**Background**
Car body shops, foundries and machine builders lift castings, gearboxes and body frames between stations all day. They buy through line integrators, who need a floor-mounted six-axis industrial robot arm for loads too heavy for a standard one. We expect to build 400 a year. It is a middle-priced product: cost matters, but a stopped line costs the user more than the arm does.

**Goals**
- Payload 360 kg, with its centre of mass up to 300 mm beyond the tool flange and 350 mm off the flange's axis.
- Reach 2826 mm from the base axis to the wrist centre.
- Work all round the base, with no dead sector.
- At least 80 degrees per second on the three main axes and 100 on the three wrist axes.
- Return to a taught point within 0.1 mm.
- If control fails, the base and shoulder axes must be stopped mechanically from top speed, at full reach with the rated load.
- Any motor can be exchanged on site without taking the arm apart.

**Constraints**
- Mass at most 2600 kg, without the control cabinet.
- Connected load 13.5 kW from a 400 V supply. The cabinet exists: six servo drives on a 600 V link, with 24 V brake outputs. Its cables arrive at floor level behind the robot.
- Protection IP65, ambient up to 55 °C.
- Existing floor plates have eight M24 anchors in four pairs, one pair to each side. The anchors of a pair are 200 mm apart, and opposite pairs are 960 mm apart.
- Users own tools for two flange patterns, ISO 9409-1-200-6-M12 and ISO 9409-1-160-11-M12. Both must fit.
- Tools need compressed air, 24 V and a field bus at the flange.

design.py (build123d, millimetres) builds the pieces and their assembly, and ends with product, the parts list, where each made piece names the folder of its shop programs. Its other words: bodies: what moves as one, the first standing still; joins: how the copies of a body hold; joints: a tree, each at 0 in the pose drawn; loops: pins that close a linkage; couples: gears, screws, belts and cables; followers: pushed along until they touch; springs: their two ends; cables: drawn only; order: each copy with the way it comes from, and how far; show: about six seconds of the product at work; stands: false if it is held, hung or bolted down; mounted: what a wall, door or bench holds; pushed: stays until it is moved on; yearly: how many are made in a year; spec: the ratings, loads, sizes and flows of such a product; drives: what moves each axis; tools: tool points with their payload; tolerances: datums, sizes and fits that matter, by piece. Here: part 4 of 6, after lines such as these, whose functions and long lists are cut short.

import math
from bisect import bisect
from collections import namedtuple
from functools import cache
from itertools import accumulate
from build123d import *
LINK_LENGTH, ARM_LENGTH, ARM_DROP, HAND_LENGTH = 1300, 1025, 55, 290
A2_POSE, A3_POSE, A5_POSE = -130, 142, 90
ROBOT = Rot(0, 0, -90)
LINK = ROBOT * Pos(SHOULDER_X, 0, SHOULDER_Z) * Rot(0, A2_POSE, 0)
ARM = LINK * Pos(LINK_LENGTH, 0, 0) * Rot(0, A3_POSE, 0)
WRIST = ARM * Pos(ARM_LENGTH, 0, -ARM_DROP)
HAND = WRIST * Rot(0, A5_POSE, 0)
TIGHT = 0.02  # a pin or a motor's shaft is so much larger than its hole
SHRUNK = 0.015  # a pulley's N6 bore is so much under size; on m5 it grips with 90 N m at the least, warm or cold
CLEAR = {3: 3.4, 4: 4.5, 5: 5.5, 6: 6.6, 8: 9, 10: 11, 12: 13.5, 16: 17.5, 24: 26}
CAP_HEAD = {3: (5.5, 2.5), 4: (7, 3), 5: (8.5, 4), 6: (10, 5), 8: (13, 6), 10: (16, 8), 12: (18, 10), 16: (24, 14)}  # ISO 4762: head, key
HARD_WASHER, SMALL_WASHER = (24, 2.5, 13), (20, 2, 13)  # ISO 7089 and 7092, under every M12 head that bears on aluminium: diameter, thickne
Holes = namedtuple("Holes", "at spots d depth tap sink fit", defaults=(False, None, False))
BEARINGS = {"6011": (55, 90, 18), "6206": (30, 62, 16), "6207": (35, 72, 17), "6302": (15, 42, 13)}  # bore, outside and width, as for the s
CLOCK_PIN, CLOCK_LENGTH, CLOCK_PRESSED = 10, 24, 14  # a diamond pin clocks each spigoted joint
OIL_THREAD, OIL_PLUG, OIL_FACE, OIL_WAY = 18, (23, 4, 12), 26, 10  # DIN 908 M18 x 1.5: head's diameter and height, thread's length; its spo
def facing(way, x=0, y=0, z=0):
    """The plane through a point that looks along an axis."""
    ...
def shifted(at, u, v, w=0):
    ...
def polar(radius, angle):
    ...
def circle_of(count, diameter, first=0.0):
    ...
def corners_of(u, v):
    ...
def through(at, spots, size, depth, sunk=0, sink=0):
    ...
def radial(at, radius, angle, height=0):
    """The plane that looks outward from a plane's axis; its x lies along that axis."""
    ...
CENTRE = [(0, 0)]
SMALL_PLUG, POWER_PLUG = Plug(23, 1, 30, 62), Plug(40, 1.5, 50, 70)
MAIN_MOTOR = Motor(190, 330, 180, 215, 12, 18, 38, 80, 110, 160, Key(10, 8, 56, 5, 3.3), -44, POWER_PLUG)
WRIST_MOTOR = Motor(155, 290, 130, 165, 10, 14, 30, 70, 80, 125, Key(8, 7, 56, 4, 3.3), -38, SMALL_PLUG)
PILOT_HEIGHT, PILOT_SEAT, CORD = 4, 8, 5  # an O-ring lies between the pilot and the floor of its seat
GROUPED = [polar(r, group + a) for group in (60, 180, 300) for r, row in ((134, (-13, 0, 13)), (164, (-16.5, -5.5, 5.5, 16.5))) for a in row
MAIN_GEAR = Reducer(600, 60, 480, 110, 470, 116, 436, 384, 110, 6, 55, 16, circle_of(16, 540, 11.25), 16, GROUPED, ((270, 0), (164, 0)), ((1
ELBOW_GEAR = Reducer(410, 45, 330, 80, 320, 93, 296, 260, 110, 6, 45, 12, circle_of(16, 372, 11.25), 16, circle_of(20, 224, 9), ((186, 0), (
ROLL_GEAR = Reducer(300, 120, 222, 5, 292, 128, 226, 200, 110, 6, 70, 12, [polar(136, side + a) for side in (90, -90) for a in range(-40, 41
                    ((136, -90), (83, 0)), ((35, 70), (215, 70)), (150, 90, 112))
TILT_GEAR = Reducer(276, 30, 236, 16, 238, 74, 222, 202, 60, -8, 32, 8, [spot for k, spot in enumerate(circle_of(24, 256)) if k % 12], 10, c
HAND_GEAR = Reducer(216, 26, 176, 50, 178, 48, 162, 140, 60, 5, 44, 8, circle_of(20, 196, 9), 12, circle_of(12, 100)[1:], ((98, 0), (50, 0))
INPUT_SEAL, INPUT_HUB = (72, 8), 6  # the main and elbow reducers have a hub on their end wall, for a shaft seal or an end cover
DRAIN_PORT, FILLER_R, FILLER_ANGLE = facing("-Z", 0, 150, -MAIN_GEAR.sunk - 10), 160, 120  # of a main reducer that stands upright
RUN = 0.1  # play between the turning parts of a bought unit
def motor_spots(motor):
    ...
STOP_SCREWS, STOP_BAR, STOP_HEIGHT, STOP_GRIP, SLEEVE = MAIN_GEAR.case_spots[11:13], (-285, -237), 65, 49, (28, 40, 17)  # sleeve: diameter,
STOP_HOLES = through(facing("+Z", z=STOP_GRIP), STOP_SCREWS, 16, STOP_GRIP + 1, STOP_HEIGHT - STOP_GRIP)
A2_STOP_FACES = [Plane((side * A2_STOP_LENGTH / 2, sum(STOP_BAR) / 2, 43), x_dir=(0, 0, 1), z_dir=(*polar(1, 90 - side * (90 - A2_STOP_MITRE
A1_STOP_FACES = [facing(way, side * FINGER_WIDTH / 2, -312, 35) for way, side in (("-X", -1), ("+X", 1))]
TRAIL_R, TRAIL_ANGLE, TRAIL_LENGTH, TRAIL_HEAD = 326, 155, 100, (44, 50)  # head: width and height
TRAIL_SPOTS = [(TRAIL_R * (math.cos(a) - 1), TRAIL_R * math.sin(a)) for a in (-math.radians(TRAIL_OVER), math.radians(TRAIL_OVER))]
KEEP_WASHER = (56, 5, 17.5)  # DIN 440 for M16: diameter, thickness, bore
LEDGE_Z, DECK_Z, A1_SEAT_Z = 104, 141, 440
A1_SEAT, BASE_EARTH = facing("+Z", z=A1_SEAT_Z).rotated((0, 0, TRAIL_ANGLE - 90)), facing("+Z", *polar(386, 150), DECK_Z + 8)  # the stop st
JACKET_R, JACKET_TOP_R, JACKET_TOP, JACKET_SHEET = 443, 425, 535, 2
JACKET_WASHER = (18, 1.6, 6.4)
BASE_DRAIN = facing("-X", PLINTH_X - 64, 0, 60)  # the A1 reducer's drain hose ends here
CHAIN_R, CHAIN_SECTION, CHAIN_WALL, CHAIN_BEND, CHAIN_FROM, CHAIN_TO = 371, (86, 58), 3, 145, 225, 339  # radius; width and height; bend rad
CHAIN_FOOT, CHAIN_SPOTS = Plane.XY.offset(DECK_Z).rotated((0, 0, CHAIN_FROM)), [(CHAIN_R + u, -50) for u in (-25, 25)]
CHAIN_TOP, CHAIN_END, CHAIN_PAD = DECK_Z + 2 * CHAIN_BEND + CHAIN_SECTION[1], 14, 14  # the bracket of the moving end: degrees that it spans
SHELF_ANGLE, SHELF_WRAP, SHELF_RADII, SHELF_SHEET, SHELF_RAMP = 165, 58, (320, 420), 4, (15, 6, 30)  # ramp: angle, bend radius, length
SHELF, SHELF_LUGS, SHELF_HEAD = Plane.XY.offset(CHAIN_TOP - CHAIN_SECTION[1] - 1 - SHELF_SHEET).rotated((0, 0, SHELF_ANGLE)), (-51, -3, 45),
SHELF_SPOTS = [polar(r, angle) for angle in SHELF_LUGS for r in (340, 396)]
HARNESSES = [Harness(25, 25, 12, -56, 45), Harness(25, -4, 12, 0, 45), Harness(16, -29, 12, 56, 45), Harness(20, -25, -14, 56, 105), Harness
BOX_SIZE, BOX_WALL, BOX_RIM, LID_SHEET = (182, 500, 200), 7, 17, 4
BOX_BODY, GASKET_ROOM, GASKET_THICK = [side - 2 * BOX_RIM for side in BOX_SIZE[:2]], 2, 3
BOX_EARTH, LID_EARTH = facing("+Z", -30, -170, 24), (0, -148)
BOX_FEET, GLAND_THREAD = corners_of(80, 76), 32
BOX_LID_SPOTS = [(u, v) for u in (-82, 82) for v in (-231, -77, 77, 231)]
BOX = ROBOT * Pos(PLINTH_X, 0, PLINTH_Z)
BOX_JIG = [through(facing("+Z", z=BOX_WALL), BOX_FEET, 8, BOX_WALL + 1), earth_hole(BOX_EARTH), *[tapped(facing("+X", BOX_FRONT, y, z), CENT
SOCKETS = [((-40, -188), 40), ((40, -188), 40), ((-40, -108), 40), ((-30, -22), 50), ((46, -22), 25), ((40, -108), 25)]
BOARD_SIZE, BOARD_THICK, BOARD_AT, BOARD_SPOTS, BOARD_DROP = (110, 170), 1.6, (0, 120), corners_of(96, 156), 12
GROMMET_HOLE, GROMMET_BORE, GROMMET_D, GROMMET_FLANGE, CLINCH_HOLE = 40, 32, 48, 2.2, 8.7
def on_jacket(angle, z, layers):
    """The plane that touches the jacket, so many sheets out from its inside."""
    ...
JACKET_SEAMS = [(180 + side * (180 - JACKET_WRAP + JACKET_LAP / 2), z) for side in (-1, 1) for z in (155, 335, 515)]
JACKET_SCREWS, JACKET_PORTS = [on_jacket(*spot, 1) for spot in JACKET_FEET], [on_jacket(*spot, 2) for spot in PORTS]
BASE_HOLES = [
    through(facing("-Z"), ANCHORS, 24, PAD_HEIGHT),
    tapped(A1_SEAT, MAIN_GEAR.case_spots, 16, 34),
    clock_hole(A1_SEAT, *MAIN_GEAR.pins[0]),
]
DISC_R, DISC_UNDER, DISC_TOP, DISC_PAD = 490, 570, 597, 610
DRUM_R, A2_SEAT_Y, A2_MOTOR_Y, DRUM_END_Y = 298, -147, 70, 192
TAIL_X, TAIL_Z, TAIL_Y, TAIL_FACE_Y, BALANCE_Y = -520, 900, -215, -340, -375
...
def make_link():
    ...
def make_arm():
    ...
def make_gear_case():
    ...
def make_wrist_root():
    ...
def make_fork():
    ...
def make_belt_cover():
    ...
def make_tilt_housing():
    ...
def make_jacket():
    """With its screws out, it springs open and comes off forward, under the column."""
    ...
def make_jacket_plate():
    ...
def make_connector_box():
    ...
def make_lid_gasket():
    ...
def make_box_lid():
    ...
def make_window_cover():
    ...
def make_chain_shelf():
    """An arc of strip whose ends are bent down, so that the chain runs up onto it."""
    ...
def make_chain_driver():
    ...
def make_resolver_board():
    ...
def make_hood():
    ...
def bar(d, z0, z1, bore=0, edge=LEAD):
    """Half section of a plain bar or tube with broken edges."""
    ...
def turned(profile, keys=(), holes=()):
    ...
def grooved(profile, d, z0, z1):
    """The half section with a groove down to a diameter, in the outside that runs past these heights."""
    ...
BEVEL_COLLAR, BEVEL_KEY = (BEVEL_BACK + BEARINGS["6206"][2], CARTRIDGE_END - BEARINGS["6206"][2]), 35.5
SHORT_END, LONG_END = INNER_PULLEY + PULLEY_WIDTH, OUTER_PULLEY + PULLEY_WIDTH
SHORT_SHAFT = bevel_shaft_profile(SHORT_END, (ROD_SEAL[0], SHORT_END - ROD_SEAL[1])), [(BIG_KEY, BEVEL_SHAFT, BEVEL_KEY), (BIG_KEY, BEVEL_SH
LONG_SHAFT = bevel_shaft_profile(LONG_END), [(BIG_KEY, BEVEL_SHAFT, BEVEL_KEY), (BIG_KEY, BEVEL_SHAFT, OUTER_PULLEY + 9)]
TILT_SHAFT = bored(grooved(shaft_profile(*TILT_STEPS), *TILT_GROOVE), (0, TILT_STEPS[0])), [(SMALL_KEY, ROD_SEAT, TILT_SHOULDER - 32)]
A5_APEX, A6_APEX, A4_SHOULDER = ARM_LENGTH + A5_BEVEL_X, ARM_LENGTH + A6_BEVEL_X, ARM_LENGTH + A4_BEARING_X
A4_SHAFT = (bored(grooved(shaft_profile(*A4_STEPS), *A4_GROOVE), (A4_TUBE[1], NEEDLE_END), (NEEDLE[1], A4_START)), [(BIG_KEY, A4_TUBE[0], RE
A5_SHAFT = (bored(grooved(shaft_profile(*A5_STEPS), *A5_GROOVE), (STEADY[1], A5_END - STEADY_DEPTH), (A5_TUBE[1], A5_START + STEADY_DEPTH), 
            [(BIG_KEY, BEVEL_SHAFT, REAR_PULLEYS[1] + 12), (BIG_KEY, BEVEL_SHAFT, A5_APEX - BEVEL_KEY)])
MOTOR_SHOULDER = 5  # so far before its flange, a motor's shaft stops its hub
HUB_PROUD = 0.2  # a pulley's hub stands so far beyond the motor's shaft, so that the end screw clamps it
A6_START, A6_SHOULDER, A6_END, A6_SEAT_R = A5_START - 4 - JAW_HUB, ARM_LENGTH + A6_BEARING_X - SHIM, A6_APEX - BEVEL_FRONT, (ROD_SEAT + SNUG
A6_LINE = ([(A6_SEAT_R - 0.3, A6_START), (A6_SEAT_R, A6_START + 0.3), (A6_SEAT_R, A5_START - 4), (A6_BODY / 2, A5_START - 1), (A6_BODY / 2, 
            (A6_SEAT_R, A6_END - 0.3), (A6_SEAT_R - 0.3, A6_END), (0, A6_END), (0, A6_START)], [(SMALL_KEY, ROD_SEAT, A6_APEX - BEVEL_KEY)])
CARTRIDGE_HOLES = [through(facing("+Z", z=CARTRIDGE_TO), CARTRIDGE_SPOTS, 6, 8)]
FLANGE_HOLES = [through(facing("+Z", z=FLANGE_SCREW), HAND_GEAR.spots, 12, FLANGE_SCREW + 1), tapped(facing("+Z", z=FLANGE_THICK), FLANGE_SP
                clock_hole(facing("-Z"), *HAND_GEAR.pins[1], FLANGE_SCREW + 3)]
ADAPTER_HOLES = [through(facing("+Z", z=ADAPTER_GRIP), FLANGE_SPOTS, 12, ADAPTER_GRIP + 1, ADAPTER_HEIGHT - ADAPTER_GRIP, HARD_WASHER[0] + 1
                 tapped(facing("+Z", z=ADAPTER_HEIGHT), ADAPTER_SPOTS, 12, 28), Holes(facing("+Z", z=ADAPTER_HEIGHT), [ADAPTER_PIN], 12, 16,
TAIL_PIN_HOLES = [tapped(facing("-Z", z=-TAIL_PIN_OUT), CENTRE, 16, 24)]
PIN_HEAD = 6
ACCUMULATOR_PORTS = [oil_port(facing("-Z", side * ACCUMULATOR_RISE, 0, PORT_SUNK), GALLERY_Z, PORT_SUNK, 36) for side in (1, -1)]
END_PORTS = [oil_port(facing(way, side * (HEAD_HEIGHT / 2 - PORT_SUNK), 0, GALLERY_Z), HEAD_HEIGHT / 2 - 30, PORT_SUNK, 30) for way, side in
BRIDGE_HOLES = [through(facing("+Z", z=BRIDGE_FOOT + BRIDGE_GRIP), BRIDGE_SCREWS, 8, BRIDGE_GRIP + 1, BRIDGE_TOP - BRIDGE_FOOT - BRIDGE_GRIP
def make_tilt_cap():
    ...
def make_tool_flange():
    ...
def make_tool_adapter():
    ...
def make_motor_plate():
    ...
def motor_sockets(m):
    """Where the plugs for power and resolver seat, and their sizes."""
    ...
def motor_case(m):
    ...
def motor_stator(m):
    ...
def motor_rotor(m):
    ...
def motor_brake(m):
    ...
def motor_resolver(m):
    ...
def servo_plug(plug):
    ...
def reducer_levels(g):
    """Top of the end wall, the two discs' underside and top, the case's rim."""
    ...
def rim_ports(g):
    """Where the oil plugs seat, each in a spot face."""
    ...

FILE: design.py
def pulley(bore, key=None, boss=0, hub=0, flanged=False, front=PULLEY_WIDTH, recess=PULLEY_RECESS):
    """One pulley of each pair has flanges; the belt slides on over the other's chamfer. The hub runs from z = -boss to front, in a recess or beyond the teeth."""
    tip, step = PULLEY_R - 0.9, 360 / PULLEY_TEETH
    with BuildPart() as wheel:
        extrude(Face(Wire.make_polygon([polar(r, step * (k + f)) for k in range(PULLEY_TEETH) for r, f in ((tip, -0.4), (tip - 2.7, -0.3), (tip - 2.7, 0.3), (tip, 0.4))])), PULLEY_WIDTH, dir=(0, 0, 1))
        if flanged:
            extrude([disc(Plane.XY.offset(z), PULLEY_FLANGE) for z in (0, PULLEY_WIDTH - 1.5)], 1.5)
        else:
            revolve(*about(Plane.XY.offset(PULLEY_WIDTH), [(tip - 3, 1), (tip + 1, -3), (tip + 1, 1)]), mode=Mode.SUBTRACT)
        if hub:
            extrude(disc(Plane.XY.offset(-boss), hub), boss + front)
        if front < PULLEY_WIDTH:
            extrude(disc(Plane.XY.offset(front), recess), PULLEY_WIDTH, mode=Mode.SUBTRACT)
        Cylinder(bore / 2, 200, mode=Mode.SUBTRACT)
        if key:
            add(keyway(key, round(bore), -100, 100), mode=Mode.SUBTRACT)
    return wheel.part


def motor_pulley(k):
    return pulley(WRIST_MOTOR.shaft - SHRUNK, WRIST_MOTOR.key, MOTOR_BOSSES[k], 50, front=HUB_END - REAR_PULLEYS[k])


def make_clamping_set():
    """Two taper rings that four screws draw together; it is drawn as it grips."""
    bore, d, length = CLAMP_SET
    with BuildPart() as rings:
        revolve(*about(Plane.XY, grooved(bar(d + TIGHT, 0, length, bore - 2 * TIGHT, 0.3), d - 4, 11, 12.5)))
        add([cap_screw(4, 1).moved(Pos(*spot, length)) for spot in circle_of(4, (bore + d) / 2)])
    return rings.part


def jaws(first, count, z0, z1):
    """Sectors of a sixteenth of the coupling's ring."""
    ring = outline(facing("-Y"), [(JAW_BORE / 2, z0), (JAW_D / 2, z0), (JAW_D / 2, z1), (JAW_BORE / 2, z1)])
    return [Solid.revolve(ring.rotate(Axis.Z, 22.5 * first + 360 * k / count), 22.5, Axis.Z) for k in range(count)]


def jaw_hub(bore, key=None):
    """Its four jaws stand on z = 0. One without a key has a taper ring at its back, which screws from the jaws' side draw tight."""
    plain = bar(JAW_D, -JAW_HUB, 0, bore)[:3] + [(JAW_D / 2, 0), (bore / 2, 0)]
    with BuildPart() as hub:
        revolve(*about(Plane.XY, plain if key else grooved(plain, JAW_D / 2, -16, -13)))
        add(jaws(0.5, 4, 0, JAW_GAP - 2))
        if key:
            add(keyway(key, bore, -JAW_HUB, 0), mode=Mode.SUBTRACT)
        else:
            add(drilling(Holes(Plane.XY, circle_of(4, 40, 67.5), CAP_HEAD[5][0], 1)), mode=Mode.SUBTRACT)
    return hub.part


def make_spider():
    with BuildPart() as spider:
        add(jaws(-0.5, 8, 2, JAW_GAP - 2))
        revolve(*about(Plane.XY, bar(JAW_BORE, 2, JAW_GAP - 2, JAW_BORE - 7, 0.2)))
    return spider.part


def belt(span, roller=None):
    """AT10 belt round two pulleys, one at the origin and one at x = -span; a roller (x, y) lifts its upper run."""
    apex, lift = (-roller[0], abs(roller[1]) + ROLLER_D / 2 + 3.8 - PULLEY_R) if roller else (span / 2, 0)
    tooth, count = ((-3.5, -0.85), (-2.5, -3.35), (2.5, -3.35), (3.5, -0.85)), round(span / BELT_PITCH)
    run = [(span * (k + 0.5) / count + u, h) for k in range(count) for u, h in tooth]
    bend = [Vector(polar(PULLEY_R + h, 90 + math.degrees((BELT_PITCH * (k + 0.5) + u) / PULLEY_R))) for k in range(PULLEY_TEETH // 2) for u, h in tooth]
    inside = [*[(-s, PULLEY_R + h + lift * min(s / apex, (span - s) / (span - apex))) for s, h in run], *[p - Vector(span, 0) for p in bend], *[(s - span, -PULLEY_R - h) for s, h in run], *[-p for p in bend]]
    with BuildPart() as loop:
        extrude(slot(facing("+Z", -span / 2), span + 2 * PULLEY_R + 2.4, 2 * PULLEY_R + 2.4), BELT_WIDTH, dir=(0, 0, 1))
        if roller:
            extrude(outline(Plane.XY, [(0, 0), (0, PULLEY_R + 1.2), (-apex, PULLEY_R + 1.2 + lift), (-span, PULLEY_R + 1.2), (-span, 0)]), BELT_WIDTH, dir=(0, 0, 1))
        extrude(Face(Wire.make_polygon(inside)), BELT_WIDTH, dir=(0, 0, 1), mode=Mode.SUBTRACT)
    return loop.part


def roller_pillar(height, grip):
    """Turns about its screw, which lies on the z axis, until the belt is tight."""
    with BuildPart() as pillar:
        extrude(disc(Plane.XY, PILLAR_D), height - PULLEY_WIDTH)
        extrude(disc(Plane.XY.offset(height), ROLLER_BORE, (-ECCENTRIC, 0)), -PULLEY_WIDTH)
        add(drilling(through(facing("+Z", z=grip), CENTRE, 8, grip + 1, height - grip)), mode=Mode.SUBTRACT)
    return pillar.part


def bearing_ring(size, outer):
    """The outer ring is drawn with the shields, which lie a little under its faces, and with the balls as one bead that runs in the inner ring's groove."""
    bore, d, width = BEARINGS[size]
    r, land, gap = bore / 2 + 0.17 * (d - bore), d / 2 - 0.15 * (d - bore), RUN / 2 * outer
    race = [(r + gap, 0.3 * width + gap), (r - 1.5 + gap, 0.3 * width + 1 + gap), (r - 1.5 + gap, 0.7 * width - 1 - gap), (r + gap, 0.7 * width - gap)]
    if outer:
        return turned(bar(d, 0, width, edge=0.3)[1:5] + [(land, width), (land, width - 0.5), (r + gap, width - 0.5), *race[::-1], (r + gap, 0.5), (land, 0.5), (land, 0)])
    return turned([(bore / 2, 0), (r, 0), *race, (r, width), (bore / 2, width)])


def lip_seal(shaft, bore, width):
    """Its open side, at z = 0, faces the oil; it is drawn into the bore and the shaft that it presses on."""
    outer, lip, wall = bore / 2 + 0.15, shaft / 2 - 0.3, (bore - shaft) / 8
    return turned([(outer, 0), (outer, width), (lip + 0.5, width), (lip, width / 4), (lip + 0.5, 0.2), (lip + 0.5 + wall, 0.2), (lip + 0.5 + wall, 0.6 * width), (outer - wall, 0.6 * width), (outer - wall, 0)])


def parallel_key(key):
    with BuildPart() as piece:
        extrude(slot(Plane.XY, key.length, key.width), key.height)
    return piece.part


def diamond_pin(d, length, pressed):
    """A dowel with a p6 shank, whose free end bears on two lands only, toward +y and -y."""
    with BuildPart() as pin:
        revolve(*about(Plane.XY, [*bar(d + TIGHT, 0, length, edge=1)[:3], ((d + TIGHT) / 2, pressed), ((d - TIGHT) / 2, pressed), *bar(d - TIGHT, 0, length, edge=1)[3:]]))
        extrude([outline(Plane.XY.offset(pressed), [(side * 0.08 * d, 0.6 * d), (side * d / 3, 0), (side * 0.08 * d, -0.6 * d), (side * d, -d), (side * d, d)]) for side in (1, -1)], length, dir=(0, 0, 1), mode=Mode.SUBTRACT)
    return pin.part


@cache
def cap_screw(d, length):
    head, key = CAP_HEAD[d]
    with BuildPart() as screw:
        revolve(*about(Plane.XY, [(0, -length), (d / 2 - 0.6, -length), (d / 2, 0.6 - length), (d / 2, 0), (head / 2, 0), (head / 2, 0.9 * d), (head / 2 - 0.1 * d, d), (0, d)]))
        with BuildSketch(Plane.XY.offset(d)):
            RegularPolygon(key / 2, 6, major_radius=False)
        extrude(amount=-0.55 * d, mode=Mode.SUBTRACT)
    return screw.part


def sunk_screw(d, length):
    """ISO 10642, with the top of its head on z = 0."""
    with BuildPart() as screw:
        revolve(*about(Plane.XY, [(0, -length), (d / 2 - 0.5, -length), (d / 2, 0.5 - length), (d / 2, -0.62 * d), (1.12 * d, 0), (0, 0)]))
        with BuildSketch():
            RegularPolygon(0.3 * d, 6, major_radius=False)
        extrude(amount=-0.45 * d, mode=Mode.SUBTRACT)
    return screw.part


def hexagon(across, height, bore=0, stud=(0, 0)):
    """A nut, standoff or plug on z = 0, with a stud (diameter, length) below it."""
    with BuildPart() as piece:
        with BuildSketch():
            RegularPolygon(across / 2, 6, major_radius=False)
        extrude(amount=height)
        if stud[0]:
            extrude(disc(Plane.XY, stud[0]), -stud[1])
        if bore:
            Cylinder(bore / 2, 300, mode=Mode.SUBTRACT)
    return piece.part


def washer(d, thick, bore):
    return turned(bar(d, 0, thick, bore, 0.2))


def bore_clip(clip):
    """DIN 472, as it lies in its groove."""
    r, gap, hole = clip.groove / 2, clip.d / 7.5, clip.lug / 2.6
    with BuildPart() as ring:
        with BuildSketch():
            Circle(r)
            with Locations((0, -0.2 * clip.width)):
                Circle(r - 0.8 * clip.width, mode=Mode.SUBTRACT)
            with Locations((0, -r)):
                Rectangle(gap + 4 * hole, 2 * clip.lug + 2)
                Rectangle(gap, r, mode=Mode.SUBTRACT)
            Circle(r, mode=Mode.INTERSECT)
            with Locations(*[(side * (gap / 2 + hole), clip.lug - hole + 0.6 - r) for side in (1, -1)]):
                Circle(hole / 2, mode=Mode.SUBTRACT)
        extrude(amount=clip.thick)
    return ring.part


def shaft_clip(clip):
    """DIN 471, as it lies in its groove."""
    r, gap, hole = clip.groove / 2, clip.d / 15, clip.lug / 2.6
    with BuildPart() as ring:
        with BuildSketch():
            with Locations((0, 0.2 * clip.width)):
                Circle(r + 0.8 * clip.width)
            with Locations((0, -r)):
                Rectangle(gap + 4 * hole, 2 * clip.lug)
                Rectangle(gap, 3 * clip.lug, mode=Mode.SUBTRACT)
            Circle(r, mode=Mode.SUBTRACT)
            with Locations(*[(side * (gap / 2 + hole), -r - clip.lug / 2) for side in (1, -1)]):
                Circle(hole / 2, mode=Mode.SUBTRACT)
        extrude(amount=clip.thick)
    return ring.part


def make_oil_plug():
    head, height, length = OIL_PLUG
    with BuildPart() as plug:
        add(studded(bar(head, 0, height, edge=0.5)[1:], OIL_THREAD, length))
        with BuildSketch(Plane.XY.offset(height)):
            RegularPolygon(4, 6, major_radius=False)
        extrude(amount=-7.5, mode=Mode.SUBTRACT)
    return plug.part


def oil_fitting(outside, closed=0):
    """A hexagon on a plug's thread, with a round stem (radius, height) beyond it; its bore ends so far under its top."""
    with BuildPart() as fitting:
        add(hexagon(24, 10, 0, (OIL_THREAD, OIL_PLUG[2])))
        revolve(*about(Plane.XY, [(0, 10), *outside, (0, outside[-1][1])]))
        extrude(disc(Plane.XY.offset(-OIL_PLUG[2]), OIL_WAY - 1), OIL_PLUG[2] + outside[-1][1] - closed, mode=Mode.SUBTRACT)
    return fitting.part


def gauge_cartridge(reach):
    with BuildPart() as cartridge:
        add(hexagon(14, 12, 0, (10, 10)))
        revolve(*about(Plane.XY, [(0, -reach), (2, 2 - reach), (2, 0), (0, 0)]))
    return cartridge.part


def chain_stations():
    """Angle and height of the energy chain's joints, and the slope there: along the deck, round the bend and back."""
    low, turn = DECK_Z + CHAIN_SECTION[1] / 2, math.degrees(CHAIN_BEND / CHAIN_R)
    run = [CHAIN_FROM + (CHAIN_TO - CHAIN_FROM) * k / 10 for k in range(10)]
    bend = [(CHAIN_TO + turn * math.sin(math.radians(a)), low + CHAIN_BEND * (1 - math.cos(math.radians(a))), a) for a in range(0, 181, 20)]
    return [*[(a, low, 0) for a in run], *bend, *[(a, low + 2 * CHAIN_BEND, 180) for a in run[::-1]]]


def chain_joints():
    """Planes across the chain: x points outward, z along it."""
    return [Plane(Rot(0, 0, angle) * Pos(CHAIN_R, 0, z) * Rot(slope - 90, 0, 0)) for angle, z, slope in chain_stations()]


def make_energy_chain():
    width, height = CHAIN_SECTION
    with BuildPart() as chain:
        for wall, mode in ((0, Mode.ADD), (CHAIN_WALL, Mode.SUBTRACT)):
            loft([oblong(at, width - 2 * wall, height - 2 * wall) for at in chain_joints()], ruled=True, mode=mode)
        extrude(oblong(shifted(CHAIN_FOOT, CHAIN_R, -27), 76, 70), CHAIN_WALL)  # bracket of the fixed end
        extrude([disc(CHAIN_FOOT, CLEAR[6], spot) for spot in CHAIN_SPOTS], CHAIN_WALL, mode=Mode.SUBTRACT)
    return chain.part


def make_chain_end():
    """The moving end's bracket sits astride the last link, to which the chain's maker rivets it; the rivets' shanks are not drawn"""
    inner, outer, pad = CHAIN_R - CHAIN_SECTION[0] / 2 - 2, CHAIN_R + CHAIN_SECTION[0] / 2 + 2, CHAIN_DRIVER.origin.cross(Vector(0, 0, 1)).length
    top = Plane.XY.offset(CHAIN_TOP).rotated((0, 0, CHAIN_FROM))
    with BuildPart() as bracket:
        revolve(*about(top, [(inner - 3, -44), (inner, -44), (inner, 0), (outer, 0), (outer, -44), (outer + 3, -44), (outer + 3, 6, 3), (pad + 18, 6), (pad + 18, CHAIN_PAD), (pad - 18, CHAIN_PAD), (pad - 18, 6), (inner - 3, 6, 3)]), CHAIN_END)
        extrude([disc(radial(top, r, angle, -CHAIN_SECTION[1] / 2), 12) for r in (inner - 4.5, outer + 1.5) for angle in (3, CHAIN_END - 3)], 3)
        extrude([disc(CHAIN_DRIVER, 8, spot) for spot in DRIVER_FEET], -CHAIN_PAD, mode=Mode.SUBTRACT)
    return bracket.part


def cable_gland(harness):
    return hexagon(36, 26, harness.d, (GLAND_THREAD, 12))


def make_transit():
    width, length, height = TRANSIT
    with BuildPart() as frame:
        extrude(oblong(Plane.XY, width, length, 8), 6)
        extrude(oblong(Plane.XY, width, length - 32, 8), height)
        extrude([disc(Plane.XY, harness.d, (0, y)) for harness, y in zip(HARNESSES, TRANSIT_ROW)], height, mode=Mode.SUBTRACT)
        add(drilling(through(facing("+Z", z=6), TRANSIT_SPOTS, 6, 7)), mode=Mode.SUBTRACT)
    return frame.part


def make_grommet():
    """Its groove takes the sheet, from z = 0 down."""
    bore, hole, rim, top, under = GROMMET_BORE / 2, GROMMET_HOLE / 2, GROMMET_D / 2, GROMMET_FLANGE, -JACKET_SHEET - GROMMET_FLANGE
    return turned([(bore, under, 0.8), (rim, under, 0.8), (rim, -JACKET_SHEET), (hole, -JACKET_SHEET), (hole, 0), (rim, 0), (rim, top, 0.8), (bore, top, 0.8)])


def studded(profile, d, length):
    """A round bought part on z = 0 with a threaded stud below it."""
    return turned([(0, -length), (d / 2, -length), (d / 2, 0), *profile])


# ---------------------------------------------------------------- bought: dress pack
def gland_seats():
    return [facing("+Y", x, SWITCH_BOX[1] / 2 - 3, z) for x, z in BOX_PORTS]


def make_switch_box():
    (u, v, height), (lid, seam), (window, *pane) = SWITCH_BOX, BOX_SEAM, BOX_WINDOW
    with BuildPart() as box:
        extrude(oblong(Plane.XY, u - 6, v - 6, 8), height - lid - seam)
        extrude(oblong(Plane.XY, u - 14, v - 14, 6), height - lid)
        extrude(oblong(Plane.XY.offset(height - lid), u, v, 10), lid)
        fillet(box.faces().sort_by(Axis.Z)[-1].edges(), 5)
        extrude(oblong(window.offset(-3), *pane, 6), 4, mode=Mode.SUBTRACT)
        lock = facing("+Z", 78, -6, height)
        extrude(oblong(lock, 28, 34, 4), 5)
        extrude(disc(lock.offset(1), 14), 4, mode=Mode.SUBTRACT)
        extrude(oblong(lock, 3, 10), 4)
        revolve(*about(facing("+X", u / 2 - 3, v / 2 - 22, 30), [(0, 0), (9, 0), (8, 3), (0, 3)]))  # breather cap
        for at in gland_seats():
            revolve(*about(at, [(0, 0), (15, 0), (15, 29), (12, 31), (12, 43), (8, 47), (0, 47)]))
        extrude(oblong(Plane.XY.offset(14), u - 20, v - 20, 6), height - 22, mode=Mode.SUBTRACT)
        for spot in SWITCH_BOX_SPOTS:
            extrude(disc(Plane.XY, 6, spot), 14, mode=Mode.SUBTRACT)
    return box.part


def make_box_window():
    window, *pane = BOX_WINDOW
    with BuildPart() as glass:
        extrude(oblong(window, *pane, 6), -3)
    return glass.part


def make_gland_plate():
    seats = gland_seats()
    with BuildPart() as plate:
        extrude(oblong(facing("+Y", *(seats[0].origin + seats[-1].origin) / 2), 140, 84, 12), 20, taper=8)
        extrude([disc(at, 30) for at in seats], 20, mode=Mode.SUBTRACT)
    return plate.part


def make_valve_block():
    with BuildPart() as valve:
        extrude(oblong(Plane.XY, *VALVE_BASE[:2], 3), VALVE_BASE[2])
        extrude(oblong(facing("+Z", 0, 0, VALVE_BASE[2]), 74, 70, 3), 48)
        extrude(oblong(facing("+Z", 0, 0, 82), 44, 44, 3), 22)
        extrude(disc(facing("+Z", 0, 6, 104), 16), 28)  # the solenoids' plug
        add([cap_screw(5, 1).moved(Pos(*spot, 82)) for spot in corners_of(62, 54)])
        for y in SILENCERS:
            revolve(*about(shifted(AIR_INLET, y, 0), [(0, 0), (11, 0), (11, 7), (9, 8), (9, 36), (6.5, 36), (6.5, 33), (0, 33)]))
        for y in OUTLETS:
            revolve(*about(facing("-X", -VALVE_BASE[0] / 2, y, PORT_HEIGHT), [(0, 0), (10, 0), (10, 4), (8, 5), (8, OUTLET_REACH), (0, OUTLET_REACH)]))
        extrude(disc(AIR_INLET, AIR_THREAD[0]), -AIR_THREAD[1] - 2, mode=Mode.SUBTRACT)
        for spot in VALVE_SPOTS:
            extrude(disc(Plane.XY, 6, spot), 14, mode=Mode.SUBTRACT)
    return valve.part


def make_solenoid():
    """It sits on the valve's side and over its shoulder, at +y."""
    with BuildPart() as coil:
        extrude(outline(facing("+X"), [(35, 52), (56, 52, 3), (56, 104, 3), (22, 104), (22, 82), (35, 82)]), 19, both=True)
    return coil.part


def air_fitting(*arms):
    """A push-in fitting on its stud, with an arm toward each of the ways given."""
    with BuildPart() as fitting:
        add(hexagon(17, 8, 0, AIR_THREAD[:2]))
        revolve(*about(Plane.XY, [(0, 8), (8, 8), (8, 20), (6, 22), (6, 34), (8, 36), (8, AIR_REACH + 10, 4), (0, AIR_REACH + 10)]))
        for arm in arms:
            revolve(*about(facing(arm, z=AIR_REACH), [(0, -2), (9, -2), (9, AIR_ARM - 5), (6.5, AIR_ARM - 4), (6.5, AIR_ARM - 2), (8.5, AIR_ARM - 2), (8.5, AIR_ARM), (0, AIR_ARM)]))
    return fitting.part


def make_hose_holder():
    """A trumpet round the hose, which runs along z, on a ball at +x."""
    r = HOSE_D / 2 + 1
    with BuildPart() as holder:
        revolve(*about(Plane.XY, [(r + 14, -52), (r + 19, -52), (r + 9, -22), (r + 14, -20), (r + 14, 20), (r + 9, 22), (r + 19, 52), (r + 14, 52), (r, 20, 60), (r, -20, 60)]))
        extrude(disc(facing("+X", r + 6), 22), HOLDER_BALL - r - 6)
        with Locations((HOLDER_BALL, 0, 0)):
            Sphere(BALL_R)
    return holder.part


def holder_post(length, stud):
    """A post whose socket holds the ball of a holder at z = length."""
    with BuildPart() as post:
        add(studded([(15, 0), (15, 10), (12, 12), (12, length - 24), (19, length - 18), (19, length - 12), (0, length - 12)], 12, stud))
        with Locations((0, 0, length)):
            Sphere(BALL_R, mode=Mode.SUBTRACT)
    return post.part


def make_flange_clamp():
    """Split ring for the tool flange, with the bar and the holder in which the hose ends."""
    grip = FLANGE_D / 2 - 0.03  # as its screw draws it
    with BuildPart() as clamp:
        revolve(*about(Plane.XY, [(grip, 0), (RING_D / 2, 0), (RING_D / 2, 6), (RING_D / 2 - 4, 7), (RING_D / 2 - 4, 13), (RING_D / 2, 14), (RING_D / 2, RING_WIDTH), (grip, RING_WIDTH)]))
        extrude(oblong(facing("+Z", 0, -RING_D / 2 - 3), 50, 16, 3), RING_WIDTH)  # clamping lugs, with the slit and the screw across it
        extrude(oblong(facing("+Z", 0, -RING_D / 2), 4, 40), RING_WIDTH, mode=Mode.SUBTRACT)
        add(cap_screw(8, 45).moved(facing("-X", -25, -RING_D / 2 - 5, RING_WIDTH / 2).location))
        revolve(*about(facing("+X", 0, 0, RING_WIDTH / 2 - 5), [(0, RING_D / 2 - 6), (13, RING_D / 2 - 6), (13, 205), (15, 207), (15, END_HOLDER[0]), (0, END_HOLDER[0])]))
        extrude(oblong(facing("-Z", END_HOLDER[0], 0, 30), 44, 44, 4), 62)
        extrude(oblong(facing("-Z", END_HOLDER[0], 0, -32), 126, 100, 20), 12)
        for side in (1, -1):
            extrude(oblong(facing("-Z", END_HOLDER[0] + side * 54, 0, -44), 16, 50, 4), 44)
        revolve(*about(facing("-Z", END_HOLDER[0], 0, -80), [(HOSE_D / 2 + 1, 0), (60, 0), (60, 34), (52, 36), (58, 62), (52, 62), (HOSE_D / 2 + 1, 36)]))
    return clamp.part


def conduit_clamp(rings, stem):
    """Two shells that screws draw together round the conduits."""
    r, top = CONDUIT_D / 2 + 14, stem + (rings - 1) * CONDUIT_PITCH
    with BuildPart() as clamp:
        add(studded([(16, 0), (16, 8), (11, 10), (11, stem - r + 4), (0, stem - r + 4)], 12, 20))
        extrude(outline(facing("+X"), [(-r, stem - r, 10), (r, stem - r, 10), (r, top + r, r - 1), (-r, top + r, r - 1)]), 20, both=True)
        for z in range(stem, top + 1, CONDUIT_PITCH):
            extrude(disc(facing("+X", z=z), CONDUIT_D + 2), 20, both=True, mode=Mode.SUBTRACT)
            add([cap_screw(6, 1).moved(facing(way, 0, side * (r - 3), z - 22).location) for way, side in (("+Y", 1), ("-Y", -1))])
    return clamp.part


def make_protector():
    return turned([(HOSE_D / 2, -28), (HOSE_D / 2 + 7, -28), (HOSE_D / 2 + 20, 0, 34), (HOSE_D / 2 + 7, 28), (HOSE_D / 2, 28)])


def loop_line():
    """From the spring's seat in the first trumpet to its seat on the last protector."""
    first, last = ((ARM * LOOP.location).inverse() * at for at in (HOLDERS[0] * Pos(0, 0, -35.6), PROTECTORS[4] * Pos(0, 0, -30.6)))
    return Edge.make_spline([first.position, *[Vector(*p) for p in LOOP_LINE], last.position], [-first.z_axis.direction, last.z_axis.direction])


def make_hose_spring():
    """The return spring, wound round the line of the hose's loop."""
    r, steps, line = HOSE_D / 2 + 5, 8 * SPRING_TURNS, loop_line()
    points = [Plane(line @ (k / steps), x_dir=(line % (k / steps)).cross(Vector(0, 0, 1)), z_dir=line % (k / steps)).from_local_coords(polar(r, 45 * k)) for k in range(steps + 1)]
    with BuildPart() as spring:
        path = Edge.make_spline(points)
        turns = Wire([path.trim(k / SPRING_TURNS, (k + 1) / SPRING_TURNS) for k in range(SPRING_TURNS)])
        add(Solid.sweep(Face(Wire.make_circle(2.5, Plane(path @ 0, z_dir=path % 0))), turns, is_frenet=True), clean=False)
    return spring.part


def make_splitter():
    with BuildPart() as block:
        extrude(oblong(Plane.XY, SPLITTER[0], 140, 6), 6)
        extrude(oblong(Plane.XY, *SPLITTER[:2], 6), SPLITTER[2])
        add(drilling(through(facing("+Z", z=6), SPLITTER_SPOTS, 6, 7)), mode=Mode.SUBTRACT)
    return block.part


# ---------------------------------------------------------------- where the pieces sit
def on(frame, at, spot=(0, 0), turn=0):
    return frame * shifted(at, *spot).location * Rot(0, 0, turn)


def towards(frame, point, z, x):
    """A place in a frame, with its z along one direction and its x as near as it can be to another."""
    z, x = Vector(z).normalized(), Vector(x)
    return frame * Plane(point, x_dir=x - z * x.dot(z), z_dir=z).location


FLIP = Rot(180, 0, 0)
A1_GEAR, A2_GEAR, A3_GEAR = on(ROBOT, A1_SEAT), on(ROBOT, SHOULDER), on(ARM, facing("-Y", y=A3_SEAT_Y))
A1_CARRIER, A2_CARRIER, A3_CARRIER = ROBOT * Pos(0, 0, A1_SEAT_Z), on(LINK, facing("-Y", y=A2_SEAT_Y)), on(LINK, facing("-Y", LINK_LENGTH, A3_SEAT_Y))
A4_GEAR, A5_GEAR, A6_GEAR = on(WRIST, facing("-X", FORK_REAR)), on(HAND, facing("+Y", y=A5_SEAT_Y)), on(HAND, facing("+X", A6_SEAT_X))
A5_CARRIER = on(WRIST, facing("+Y", y=A5_SEAT_Y))
MAIN_MOTORS = [on(ROBOT, A1_MOTOR_AT, turn=180), on(ROBOT, A2_MOTOR_AT, turn=90), on(ARM, A3_MOTOR_AT, turn=180)]
WRIST_MOTORS = [on(ARM, at) for at in CASE_MOTORS]
PLUGS = [(on(at, socket), plug) for m, places in ((MAIN_MOTOR, MAIN_MOTORS), (WRIST_MOTOR, WRIST_MOTORS)) for at in places for socket, plug in motor_sockets(m)]

# The wrist's train. Shafts in the arm point forward; a cartridge's origin is the apex of its bevel gear's cone
HALF_TOOTH = 180 / BEVEL_TEETH
LINE = on(ARM, facing("+X", z=-ARM_DROP))
A4_LINE, A5_LINE = LINE * Rot(0, 0, 90), LINE * Rot(0, 0, HALF_TOOTH)
INPUT_BEVELS = [A5_LINE * Pos(0, 0, A5_APEX) * FLIP, LINE * Pos(0, 0, A6_APEX) * FLIP]
CARTRIDGES = [on(WRIST, facing("-Y", A5_BEVEL_X)), on(WRIST, facing("-Y", A6_BEVEL_X)), on(WRIST, facing("-Y")), on(HAND, facing("+X"))]
BEVEL_SHAFTS = [*CARTRIDGES[:3], CARTRIDGES[3] * Rot(0, 0, HALF_TOOTH + A5_POSE)]
CROSS = CARTRIDGES[2]
MOTOR_PLATES = [on(ARM, at, turn=turn) for at, turn in zip(CASE_PADS, (180, 0))]

MOTOR_LINES = [*[LINE * Pos(0, side * MOTOR_PITCH, 0) * Rot(0, 0, 90) for side in (1, -1)], LINE]
MOTOR_BOSSES = [x - at.origin.X - MOTOR_SHOULDER for x, at in zip(REAR_PULLEYS, CASE_MOTORS)]
HUB_END = CASE_MOTORS[0].origin.X + WRIST_MOTOR.shaft_length + HUB_PROUD
END_WASHERS = [line * Pos(0, 0, HUB_END) for line in MOTOR_LINES[:2]]
SHAFT_CLIP_PLACES = [LINE * Pos(0, 0, REAR_PULLEYS[1]) * FLIP, *[at * Pos(0, 0, end - CLIP_ROOM) for at, end in zip(BEVEL_SHAFTS, (LONG_END, SHORT_END, SHORT_END))]]
COUPLING = LINE * Pos(0, 0, A6_START - JAW_GAP)  # the end of the A6 motor's shaft
WINDOW_COVERS = [on(ARM, at) for at in WINDOWS]
MOTOR_BELTS = [LINE * Pos(0, 0, x + (PULLEY_WIDTH - BELT_WIDTH) / 2) * Rot(0, 0, turn) for x, turn in zip(REAR_PULLEYS, (-90, 90))]
WRIST_ROTORS = [line * Pos(0, 0, at.origin.X) * FLIP for line, at in zip(MOTOR_LINES, CASE_MOTORS)]
BIG_KEYS = [at * key_seat(*k).location for at, keys in ((A4_LINE, A4_SHAFT[1]), (A5_LINE, A5_SHAFT[1]), (BEVEL_SHAFTS[0], LONG_SHAFT[1]), *((s, SHORT_SHAFT[1]) for s in BEVEL_SHAFTS[1:])) for k in keys]
SMALL_KEYS = [at * key_seat(*k).location for at, keys in ((LINE, A6_LINE[1]), (CROSS, TILT_SHAFT[1])) for k in keys]
BEARING_PLACES = {"6206": [at * Pos(0, 0, z) for at in CARTRIDGES for z in (BEVEL_BACK, BEVEL_COLLAR[1])], "6011": [LINE * Pos(0, 0, x) for x in (ARM_REAR, A4_SHOULDER)],
                  "6207": [LINE * Pos(0, 0, ARM_LENGTH + A5_BEARING_X)], "6302": [LINE * Pos(0, 0, ARM_LENGTH + A6_BEARING_X), CROSS * Pos(0, 0, BRIDGE_BEARING)]}
FLANGE = on(HAND, facing("+X", A6_OUT_X))
ADAPTER_AT, CLAMP_AT = FLANGE * Pos(0, 0, FLANGE_THICK), FLANGE * Pos(0, 0, RING_AT)

BALANCE, ROD_AXIS = on(CYLINDER, facing("+X"), turn=90), on(ROD, facing("+X"))
BALANCE_HEAD = BALANCE * Pos(0, 0, BARREL_TO)
HEAD_PORTS, ACCUMULATORS = ([on(BALANCE_HEAD, thread.at) for thread, _ in ports] for ports in (END_PORTS, ACCUMULATOR_PORTS))
TIE_LENGTH = BARREL_TO + HEAD_THICK - BARREL_FROM + 35

PLATE = on(ARM, DRESS)
POSTS = [PLATE * Pos(*spot, PLATE_SHEET) for spot in HOLDERS_AT]
SIGNAL_BOX, *VALVES = (PLATE * Pos(*spot, PLATE_SHEET) for spot in (SWITCH_BOX_AT, *VALVES_AT))
AIR_FITTINGS = [on(at, AIR_INLET) for at in VALVES]
LOWER_POST = on(ARM, LOOP_POST)


def in_arm(place, *point):
    return (ARM.inverse() * place * Pos(*point)).position


# The tool hose: up from its holder beside the arm, round the sprung loop, through two trumpets and down to the flange
HOLDER_WAYS = [(0.52, -0.72, 0.46), (0.82, -0.20, -0.54), (-0.78, 0.56, -0.28)]
HOLDER_BALLS = [in_arm(POSTS[0], 0, 0, SHORT_POST), in_arm(POSTS[1], 0, 0, SHORT_POST), in_arm(LOWER_POST, 0, 0, LONG_POST)]
HOLDERS = [towards(ARM, ball, way, stem) * Pos(-HOLDER_BALL, 0, 0) for ball, way, stem in zip(HOLDER_BALLS, HOLDER_WAYS, (-DRESS.z_dir, -DRESS.z_dir, (0.3, -0.7, 1)))]
HOSE_RUN = [(270, 214, 360), (450, 196, 208), (560, 204, 140), (800, 254, 40), (950, 322, -66), (990, 366, -190)]
PROTECTORS = [towards(ARM, p, Vector(b) - Vector(a), (0, 1, 0)) for a, p, b in zip(HOSE_RUN, HOSE_RUN[1:], HOSE_RUN[2:])]
PROTECTORS.append(towards(ARM, LOOP.from_local_coords((226, -278, 14)), -LOOP.x_dir - LOOP.y_dir * 0.2 + LOOP.z_dir * 0.4, (1, 0, 0)))
CONDUIT_CLAMPS = [on(ROBOT, COLUMN_CLAMP), on(LINK, LINK_CLAMP, turn=-25)]
ARM_CLAMPS = [on(ARM, at, turn=90) for at in CONDUIT_POSTS]
SPLITTERS = [on(ROBOT, COLUMN_SPLIT), on(ARM, ARM_SPLIT)]
LID = BOX * Pos(0, 0, BOX_SIZE[2])
BOARD = LID * Pos(*BOARD_AT, -BOARD_DROP) * Rot(0, 180, 0)
STANDOFFS = [LID * Pos(BOARD_AT[0] + u, BOARD_AT[1] + v, -BOARD_DROP) for u, v in BOARD_SPOTS]
STOP_BLOCKS, TRAILER = [at * Pos(0, 0, MAIN_GEAR.thick) for at in (A1_GEAR, A2_GEAR)], ROBOT * Rot(0, 0, TRAIL_ANGLE) * Pos(TRAIL_R, 0, DISC_TOP)
COLUMN_BUFFERS, SHOULDER_BUFFERS = ([on(block, at) for at in faces] for block, faces in zip(STOP_BLOCKS, (A1_STOP_FACES, A2_STOP_FACES)))
ELBOW_BUFFERS, SMALL_BUFFERS = [on(ARM, at) for at in A3_BUFFERS], [on(WRIST, at) for at in A5_BUFFERS]
TAIL_PIN_AT = on(ROBOT, facing("+Y", TAIL_X, TAIL_FACE_Y, TAIL_Z))
KEEP_WASHERS = [*[TRAILER * Pos(*spot) for spot in TRAIL_SPOTS], on(TAIL_PIN_AT, TAIL_PIN_HOLES[0].at)]
PILLARS = [on(WRIST, seat.at) for seat in ROLLER_SEATS]
PILLAR_SIZES = [(z + PULLEY_WIDTH + PAD_Y, grip) for z, grip in ((INNER_PULLEY, 25), (OUTER_PULLEY, 45))]  # height, and grip of the screw
EARTHS = [on(frame, at) for frame, at in ((BOX, BOX_EARTH), (ROBOT, BASE_EARTH), (ROBOT, COLUMN_EARTH), (LINK, LINK_EARTH), (ARM, ARM_EARTH))]
LID_STUD = LID * Pos(*LID_EARTH, LID_SHEET) * FLIP
SOCKET_NUTS = [LID * Pos(*spot) * Rot(0, 0, 30) * FLIP for spot, _ in SOCKETS]
GLANDS = [on(BOX, holes.at) for holes in BOX_JIG[2:]]
GROMMETS, CLINCH_NUTS = [on(ROBOT, at) for at in JACKET_PORTS], [on(ROBOT, on_jacket(*spot, 0)) * FLIP for spot in JACKET_SEAMS]
FOOT = on(CYLINDER, facing("-Y", y=BLOCK / 2))
LONG_GAUGES, SHORT_GAUGES = [on(ROBOT, A1_GAUGE), on(LINK, LINK_GAUGES[1]), on(HAND, A6_GAUGE)], [on(WRIST, A4_GAUGE), on(WRIST, A5_GAUGE), on(LINK, LINK_GAUGES[0])]
HUB_COVERS = [on(LINK, seat.at) for seat in LINK_SEATS[-2:]]
O_RINGS = [at * Pos(0, 0, -(PILOT_SEAT + PILOT_HEIGHT) / 2) for at in MAIN_MOTORS + WRIST_MOTORS]
BELLOWS, BELLOWS_LENGTH = BALANCE_HEAD * Pos(0, 0, HEAD_THICK), SPAN.length - EYE_REACH - BARREL_TO - HEAD_THICK
DOWEL_FLOOR, DOWEL_LINE = ARM_HOLES[4].at.offset(-15), Vector(1, 0).get_angle(Vector(CASE_DOWELS[1]) - Vector(CASE_DOWELS[0]))
SCREW_PLUGS = [on(WRIST, FORK_DRAIN), on(HAND, TILT_PLUGS[0])]
# Each reducer up to A4 has two plugs in its rim, to fill, level and drain it; A1 is also filled by a pipe and drained by a hose. The last six close the lifting threads
FLAT_PLUGS = [*[on(place, at) for place, g in ((A1_GEAR, MAIN_GEAR), (A2_GEAR, MAIN_GEAR), (A3_GEAR, ELBOW_GEAR), (A4_GEAR, ROLL_GEAR)) for at in rim_ports(g)],
              on(A2_GEAR, DRAIN_PORT), on(WRIST, FORK_FILLER), on(HAND, TILT_PLUGS[1]), *[ROBOT * Pos(*spot, DISC_PAD) for spot in LIFTING_SPOTS]]
DRAIN_NIPPLE, DRAIN_COCK = on(A1_GEAR, DRAIN_PORT), on(ROBOT, BASE_DRAIN)
A1_COVER, A2_SEAL, A3_SEAL = (place * Pos(0, 0, INPUT_SEAL[1] + 1 - INPUT_HUB - g.sunk) * FLIP for place, g in ((A1_GEAR, MAIN_GEAR), (A2_GEAR, MAIN_GEAR), (A3_GEAR, ELBOW_GEAR)))
# The piece that each clocking pin is pressed into, its frame, and the hole
CLOCKED = [("Base frame-1", ROBOT, BASE_HOLES[-1]), *[(piece, frame, holes) for piece, frame, sets in (("Rotating column-1", ROBOT, COLUMN_HOLES), ("Link arm-1", LINK, LINK_HOLES), ("Arm housing-1", ARM, ARM_HOLES), ("Tilt housing-1", HAND, TILT_HOLES)) for holes in sets[-2:]],
           ("Wrist root-1", WRIST, ROOT_HOLES[2]), ("Roll reducer case-1", WRIST, FORK_CLOCK._replace(at=facing("+X", FORK_REAR), spots=[polar(ROLL_GEAR.pins[0][0], -ROLL_GEAR.pins[0][1])])),
           ("Tool flange-1", FLANGE, FLANGE_HOLES[-1])]
CLOCK_PINS = [on(frame, holes.at.offset(-CLOCK_PRESSED), holes.spots[0], math.degrees(math.atan2(*holes.spots[0][::-1]))) for _, frame, holes in CLOCKED]
PLATE_WASHERS = [on(at, PLATE_TOP, spot) for at in MOTOR_PLATES for spot in PLATE_SPOTS]


def bolts(frame, at, spots):
    return [on(frame, at, spot) for spot in spots]


def case_bolts(place, g):
    return bolts(place, Plane.XY.offset(g.thick), [spot for spot in g.case_spots if spot not in STOP_SCREWS])


def above(places, height):
    return [at * Pos(0, 0, height) for at in places]


ROOT_WASHERS, CARRIER_WASHERS, FORK_WASHERS = (bolts(WRIST, holes.at, holes.spots) for holes in (*ROOT_HOLES[:2], FORK_HOLES[0]))
ADAPTER_WASHERS, JACKET_WASHERS = bolts(ADAPTER_AT, ADAPTER_HOLES[0].at, FLANGE_SPOTS), [on(ROBOT, at) for at in JACKET_SCREWS]
SHELF_AT, DRIVER_AT = on(ROBOT, SHELF), on(ROBOT, CHAIN_DRIVER)

# Every screwed joint: thread, length, the body that carries the screws, their places. The screws are of class 12.9, and the joints hold by friction (0.15):
# M16 at 300 N m keep 95 kN each: the carriers hold 45 kN m on A1 and A2, and 32 on A3, whose drive peaks at 20
# M12 at 125 N m keep 52 kN: the A3 case holds 23 kN m, the A4 carrier 7.8 and the adapter 4.7; their washers press the aluminium with 240 N/mm2 at most
# M12 at 70 N m keep 29 kN: the wrist root holds 14 kN m and the A4 case 9.5. M10 at 40 N m keep 20 kN: the A5 carrier holds 6.5
FASTENINGS = {
    "A1 case": (16, 90, "base", case_bolts(A1_GEAR, MAIN_GEAR)),
    "A2 case": (16, 90, "column", case_bolts(A2_GEAR, MAIN_GEAR)),
    "A1 stop": (16, 140, "base", bolts(STOP_BLOCKS[0], STOP_HOLES.at, STOP_SCREWS)),
    "A2 stop": (16, 140, "column", bolts(STOP_BLOCKS[1], STOP_HOLES.at, STOP_SCREWS)),
    "slider": (16, 25, "A1 stop", [at * Pos(0, 0, KEEP_WASHER[1]) for at in KEEP_WASHERS[:2]]),
    "tail pin": (16, 25, "column", [KEEP_WASHERS[2] * Pos(0, 0, KEEP_WASHER[1])]),
    "A1 carrier": (16, 65, "column", bolts(ROBOT, facing("+Z", z=A1_SCREW_Z), GROUPED)),
    "A2 carrier": (16, 90, "link arm", bolts(LINK, LINK_HOLES[0].at, GROUPED)),
    "A3 carrier": (16, 65, "link arm", bolts(LINK, LINK_HOLES[1].at, ELBOW_GEAR.spots)),
    "A3 case": (12, 70, "arm", case_bolts(A3_GEAR, ELBOW_GEAR)),
    **{f"A{k + 1} motor": (12, 40, on_body, bolts(at, Plane.XY.offset(MAIN_MOTOR.flange), motor_spots(MAIN_MOTOR))) for k, (at, on_body) in enumerate(zip(MAIN_MOTORS, ("column", "column", "arm")))},
    "wrist root": (12, 50, "arm", above(ROOT_WASHERS, HARD_WASHER[1])),
    "A4 carrier": (12, 50, "arm", above(CARRIER_WASHERS, HARD_WASHER[1])),
    "A4 case": (12, 50, "fork", above(FORK_WASHERS, SMALL_WASHER[1])),
    "adapter": (12, 35, "flange", above(ADAPTER_WASHERS, HARD_WASHER[1])),
    "gear case": (10, 50, "arm", bolts(ARM, CASE_HOLES[0].at, CASE_SPOTS)),
    **{f"A{k + 4} motor": (10, 30, "arm", bolts(at, Plane.XY.offset(WRIST_MOTOR.flange), motor_spots(WRIST_MOTOR))) for k, at in enumerate(WRIST_MOTORS)},
    "motor plates": (10, 35, "arm", above(PLATE_WASHERS, 2)),
    "draw": (6, 50, "arm", [place for at in DRAW_FACES for place in bolts(ARM, at, DRAW_SPOTS)]),
    "windows": (6, 16, "arm", [place for at in WINDOWS for place in bolts(ARM, at.offset(LID_SHEET), WINDOW_SPOTS)]),
    **{f"A{k} pulley": (10, 25, f"A{k} rotor", above([at], END_WASHER[1])) for k, at in enumerate(END_WASHERS, 4)},
    "flange": (12, 35, "flange", bolts(FLANGE, FLANGE_HOLES[0].at, HAND_GEAR.spots)),
    "A5 carrier": (10, 80, "fork", bolts(WRIST, FORK_HOLES[-1].at, TILT_GEAR.spots)),
    "dress plate": (10, 25, "arm", bolts(PLATE, Plane.XY.offset(PLATE_SHEET), DRESS_FEET)),
    "A5 case": (8, 45, "tilt", case_bolts(A5_GEAR, TILT_GEAR)),
    "A6 case": (8, 40, "tilt", case_bolts(A6_GEAR, HAND_GEAR)),
    "hood": (8, 20, "arm", bolts(ARM, HOOD.offset(HOOD_WALL + HOOD_COLLAR), HOOD_FEET)),
    "box": (8, 20, "base", bolts(BOX, BOX_JIG[0].at.offset(1), BOX_FEET)),
    "lever pin": (8, 20, "link arm", [on(LINK, LINK_HOLES[2].at.offset(PIN_HEAD), KEEPER_SPOT)]),
    **{f"roller {k + 1}": (8, grip + 15, "fork", [at * Pos(0, 0, grip)]) for k, (at, (_, grip)) in enumerate(zip(PILLARS, PILLAR_SIZES))},
    "bridge": (8, 80, "fork", bolts(CROSS, BRIDGE_HOLES[0].at, BRIDGE_SCREWS)),
    "belt cover": (6, 35, "fork", bolts(WRIST, COVER_HOLES[0].at, COVER_SPOTS)),
    **{f"cartridge {k + 1}": (6, 16, "fork" if k < 3 else "tilt", bolts(at, CARTRIDGE_HOLES[0].at, CARTRIDGE_SPOTS)) for k, at in enumerate(CARTRIDGES)},
    "jacket": (6, 16, "base", above(JACKET_WASHERS, JACKET_WASHER[1])),
    "jacket plate": (6, 10, "base", [on(ROBOT, on_jacket(*spot, 2)) for spot in JACKET_SEAMS]),
    "lid": (6, 16, "base", bolts(LID, Plane.XY.offset(LID_SHEET), BOX_LID_SPOTS)),
    "chain": (6, 16, "base", bolts(ROBOT, CHAIN_FOOT.offset(CHAIN_WALL), CHAIN_SPOTS)),
    "chain end": (8, 40, "column", bolts(DRIVER_AT, DRIVER_BLOCK[3][0].at, DRIVER_FEET)),
    "chain driver": (8, 45, "column", bolts(ROBOT, DRIVER_HOLES.at, DRIVER_SPOTS)),
    "transit": (6, 16, "column", bolts(ROBOT, HARNESS_AT.offset(6), TRANSIT_SPOTS)),
    "column splitter": (6, 16, "column", bolts(SPLITTERS[0], Plane.XY.offset(6), SPLITTER_SPOTS)),
    "arm splitter": (6, 16, "arm", bolts(SPLITTERS[1], Plane.XY.offset(6), SPLITTER_SPOTS)),
    "dress units": (6, 16, "arm", [PLATE * Pos(*spot) * FLIP for spot in SWITCH_BOX_SCREWS + VALVE_SCREWS]),
    "standoffs": (4, 10, "base", [at * Pos(0, 0, BOARD_DROP + LID_SHEET + 1) for at in STANDOFFS]),
    "board": (4, 8, "base", [at * Pos(0, 0, -BOARD_THICK) * FLIP for at in STANDOFFS]),
}


def screws(d, length):
    return [at * cap_screw(d, length) for size, long, _, places in FASTENINGS.values() if (size, long) == (d, length) for at in places]


def disc_places(place, g):
    _, low, top, _ = reducer_levels(g)
    return [place * Pos(0, 0, low + 0.5), place * Pos(0, 0, (low + top) / 2 + 0.5) * Rot(0, 0, 120)]


def bearing_places(place, g):
    floor, _, top, _ = reducer_levels(g)
    return [place * Pos(0, 0, floor), place * Pos(0, 0, top)]


def seal_place(place, g):
    return place * Pos(0, 0, reducer_levels(g)[3] - 5)


def copies(piece, places):
    return [at * piece for at in places]


if __name__ == "__main__":
    main_inputs = [at * Pos(0, 0, -MOTOR_SHOULDER) * FLIP for at in MAIN_MOTORS]
    assembly = Compound(children=[
        ROBOT * make_base(),  # Base frame-1
        ROBOT * make_jacket(),  # Jacket-1
        ROBOT * make_jacket_plate(),  # Jacket plate-1

        *copies(turned([(3, -0.9), (CLINCH_HOLE / 2, -0.9), (CLINCH_HOLE / 2, 0), (5.5, 0), (5.5, 4), (3, 4)]), CLINCH_NUTS),  # Clinch nut
        BOX * make_connector_box(),  # Connector box-1
        LID * make_box_lid(),  # Box lid-1
        BOARD * make_resolver_board(),  # Resolver board-1
        *copies(hexagon(7, BOARD_DROP, 4), STANDOFFS),  # Standoff
        *copies(studded([(25, 0), (25, 6), (22, 6), (22, 44), (0, 44)], SOCKETS[0][1], 26), [LID * Pos(*spot, LID_SHEET) for spot, _ in SOCKETS[:3]]),  # Motor cable socket
        LID * Pos(*SOCKETS[3][0], LID_SHEET) * studded([(32, 0), (32, 6), (26, 6), (26, 44), (0, 44)], SOCKETS[3][1], 26),  # Wrist cable socket-1
        *copies(studded([(17, 0), (17, 5), (13, 5), (13, 28), (0, 28)], SOCKETS[4][1], 22), [LID * Pos(*spot, LID_SHEET) for spot, _ in SOCKETS[4:]]),  # Data cable socket
        *copies(hexagon(46, 7, SOCKETS[0][1]), SOCKET_NUTS[:3]),  # Motor socket nut
        SOCKET_NUTS[3] * hexagon(60, 7, SOCKETS[3][1]),  # Wrist socket nut-1
        *copies(hexagon(32, 6, SOCKETS[4][1]), SOCKET_NUTS[4:]),  # Data socket nut
        *copies(cable_gland(HARNESSES[0]), GLANDS[:2]),  # Cable gland
        *copies(cable_gland(HARNESSES[3]), GLANDS[3:]),  # Motor cable gland
        GLANDS[2] * cable_gland(HARNESSES[2]),  # Resolver cable gland-1
        ROBOT * make_energy_chain(),  # Energy chain-1
        ROBOT * make_chain_end(),  # Chain end bracket-1
        DRIVER_AT * make_chain_driver(),  # Chain driver-1
        SHELF_AT * make_chain_shelf(),  # Chain shelf-1
        *copies(sunk_screw(5, 12), bolts(SHELF_AT, Plane.XY.offset(SHELF_SHEET - 0.1), SHELF_SPOTS)),  # Shelf screw
        *copies(washer(*JACKET_WASHER), JACKET_WASHERS),  # Jacket washer
        on(ROBOT, HARNESS_AT) * make_transit(),  # Cable transit-1
        *copies(make_grommet(), GROMMETS),  # Grommet
        LID * Pos(0, 0, -GASKET_ROOM) * make_lid_gasket(),  # Lid gasket-1
        *copies(washer(14, 1, 8.7), bolts(BOX, BOX_JIG[0].at, BOX_FEET)),  # Bonded seal M8
        *copies(washer(7, 1, 4.5), [at * Pos(0, 0, BOARD_DROP + LID_SHEET) for at in STANDOFFS]),  # Bonded seal M4
        LID_STUD * turned([(0, 0), (3, 0), (3, 15.4), (2.4, 16), (0, 16)]),  # Lid earth stud-1
        LID_STUD * Pos(0, 0, LID_SHEET) * hexagon(10, 5.2, 6),  # Lid earth nut-1
        *copies(hexagon(10, 9, 0, (6, 10)), EARTHS),  # Earth stud
        ROBOT * make_column(),  # Rotating column-1
        LINK * make_link(),  # Link arm-1
        ARM * make_arm(),  # Arm housing-1
        ARM * make_gear_case(),  # Gear case-1
        *copies(make_motor_plate(), MOTOR_PLATES),  # Motor plate
        *copies(washer(20, 2, 10.5), PLATE_WASHERS),  # Plate washer
        *copies(make_window_cover(), WINDOW_COVERS),  # Belt window cover
        *copies(washer(*HARD_WASHER), ROOT_WASHERS + CARRIER_WASHERS + ADAPTER_WASHERS),  # Hardened washer
        *copies(washer(*SMALL_WASHER), FORK_WASHERS),  # Small hardened washer
        on(ARM, HOOD) * make_hood(),  # Motor hood-1
        WRIST * make_wrist_root(),  # Wrist root-1
        WRIST * make_fork(),  # Wrist fork-1
        WRIST * make_belt_cover(),  # Belt cover-1
        on(WRIST, facing("+Y")) * make_tilt_cap(),  # Centring cap-1
        HAND * make_tilt_housing(),  # Tilt housing-1
        FLANGE * make_tool_flange(),  # Tool flange-1
        ADAPTER_AT * make_tool_adapter(),  # Tool adapter-1
        ADAPTER_AT * Pos(*FLANGE_PIN[0], -14) * diamond_pin(12, 24, 14),  # Flange dowel-1
        on(ARM, DOWEL_FLOOR, CASE_DOWELS[0]) * turned(bar(10, 0, 30, edge=1)),  # Case dowel-1
        on(ARM, DOWEL_FLOOR.offset(-1), CASE_DOWELS[1], DOWEL_LINE) * diamond_pin(10, 30, 16),  # Case diamond pin-1
        *copies(diamond_pin(CLOCK_PIN, CLOCK_LENGTH, CLOCK_PRESSED), CLOCK_PINS),  # Clocking pin
        *copies(turned([(4.2, -HOOD_WALL), (HOOD_BUSH / 2, -HOOD_WALL), (HOOD_BUSH / 2, 0), (12, 0), (12, HOOD_COLLAR), (4.2, HOOD_COLLAR)]), bolts(ARM, HOOD.offset(HOOD_WALL), HOOD_FEET)),  # Hood collar bush

        *copies(motor_case(MAIN_MOTOR), MAIN_MOTORS),  # Main motor case
        *copies(motor_stator(MAIN_MOTOR), MAIN_MOTORS),  # Main motor stator
        *copies(motor_rotor(MAIN_MOTOR), MAIN_MOTORS),  # Main motor rotor
        *copies(motor_brake(MAIN_MOTOR), MAIN_MOTORS),  # Main motor brake
        *copies(motor_resolver(MAIN_MOTOR), MAIN_MOTORS),  # Main motor resolver
        *copies(motor_case(WRIST_MOTOR), WRIST_MOTORS),  # Wrist motor case
        *copies(motor_stator(WRIST_MOTOR), WRIST_MOTORS),  # Wrist motor stator
        *copies(motor_rotor(WRIST_MOTOR), WRIST_ROTORS),  # Wrist motor rotor
        *copies(motor_brake(WRIST_MOTOR), WRIST_MOTORS),  # Wrist motor brake
        *copies(motor_resolver(WRIST_MOTOR), WRIST_MOTORS),  # Wrist motor resolver
        *copies(servo_plug(POWER_PLUG), [at for at, plug in PLUGS if plug is POWER_PLUG]),  # Power plug
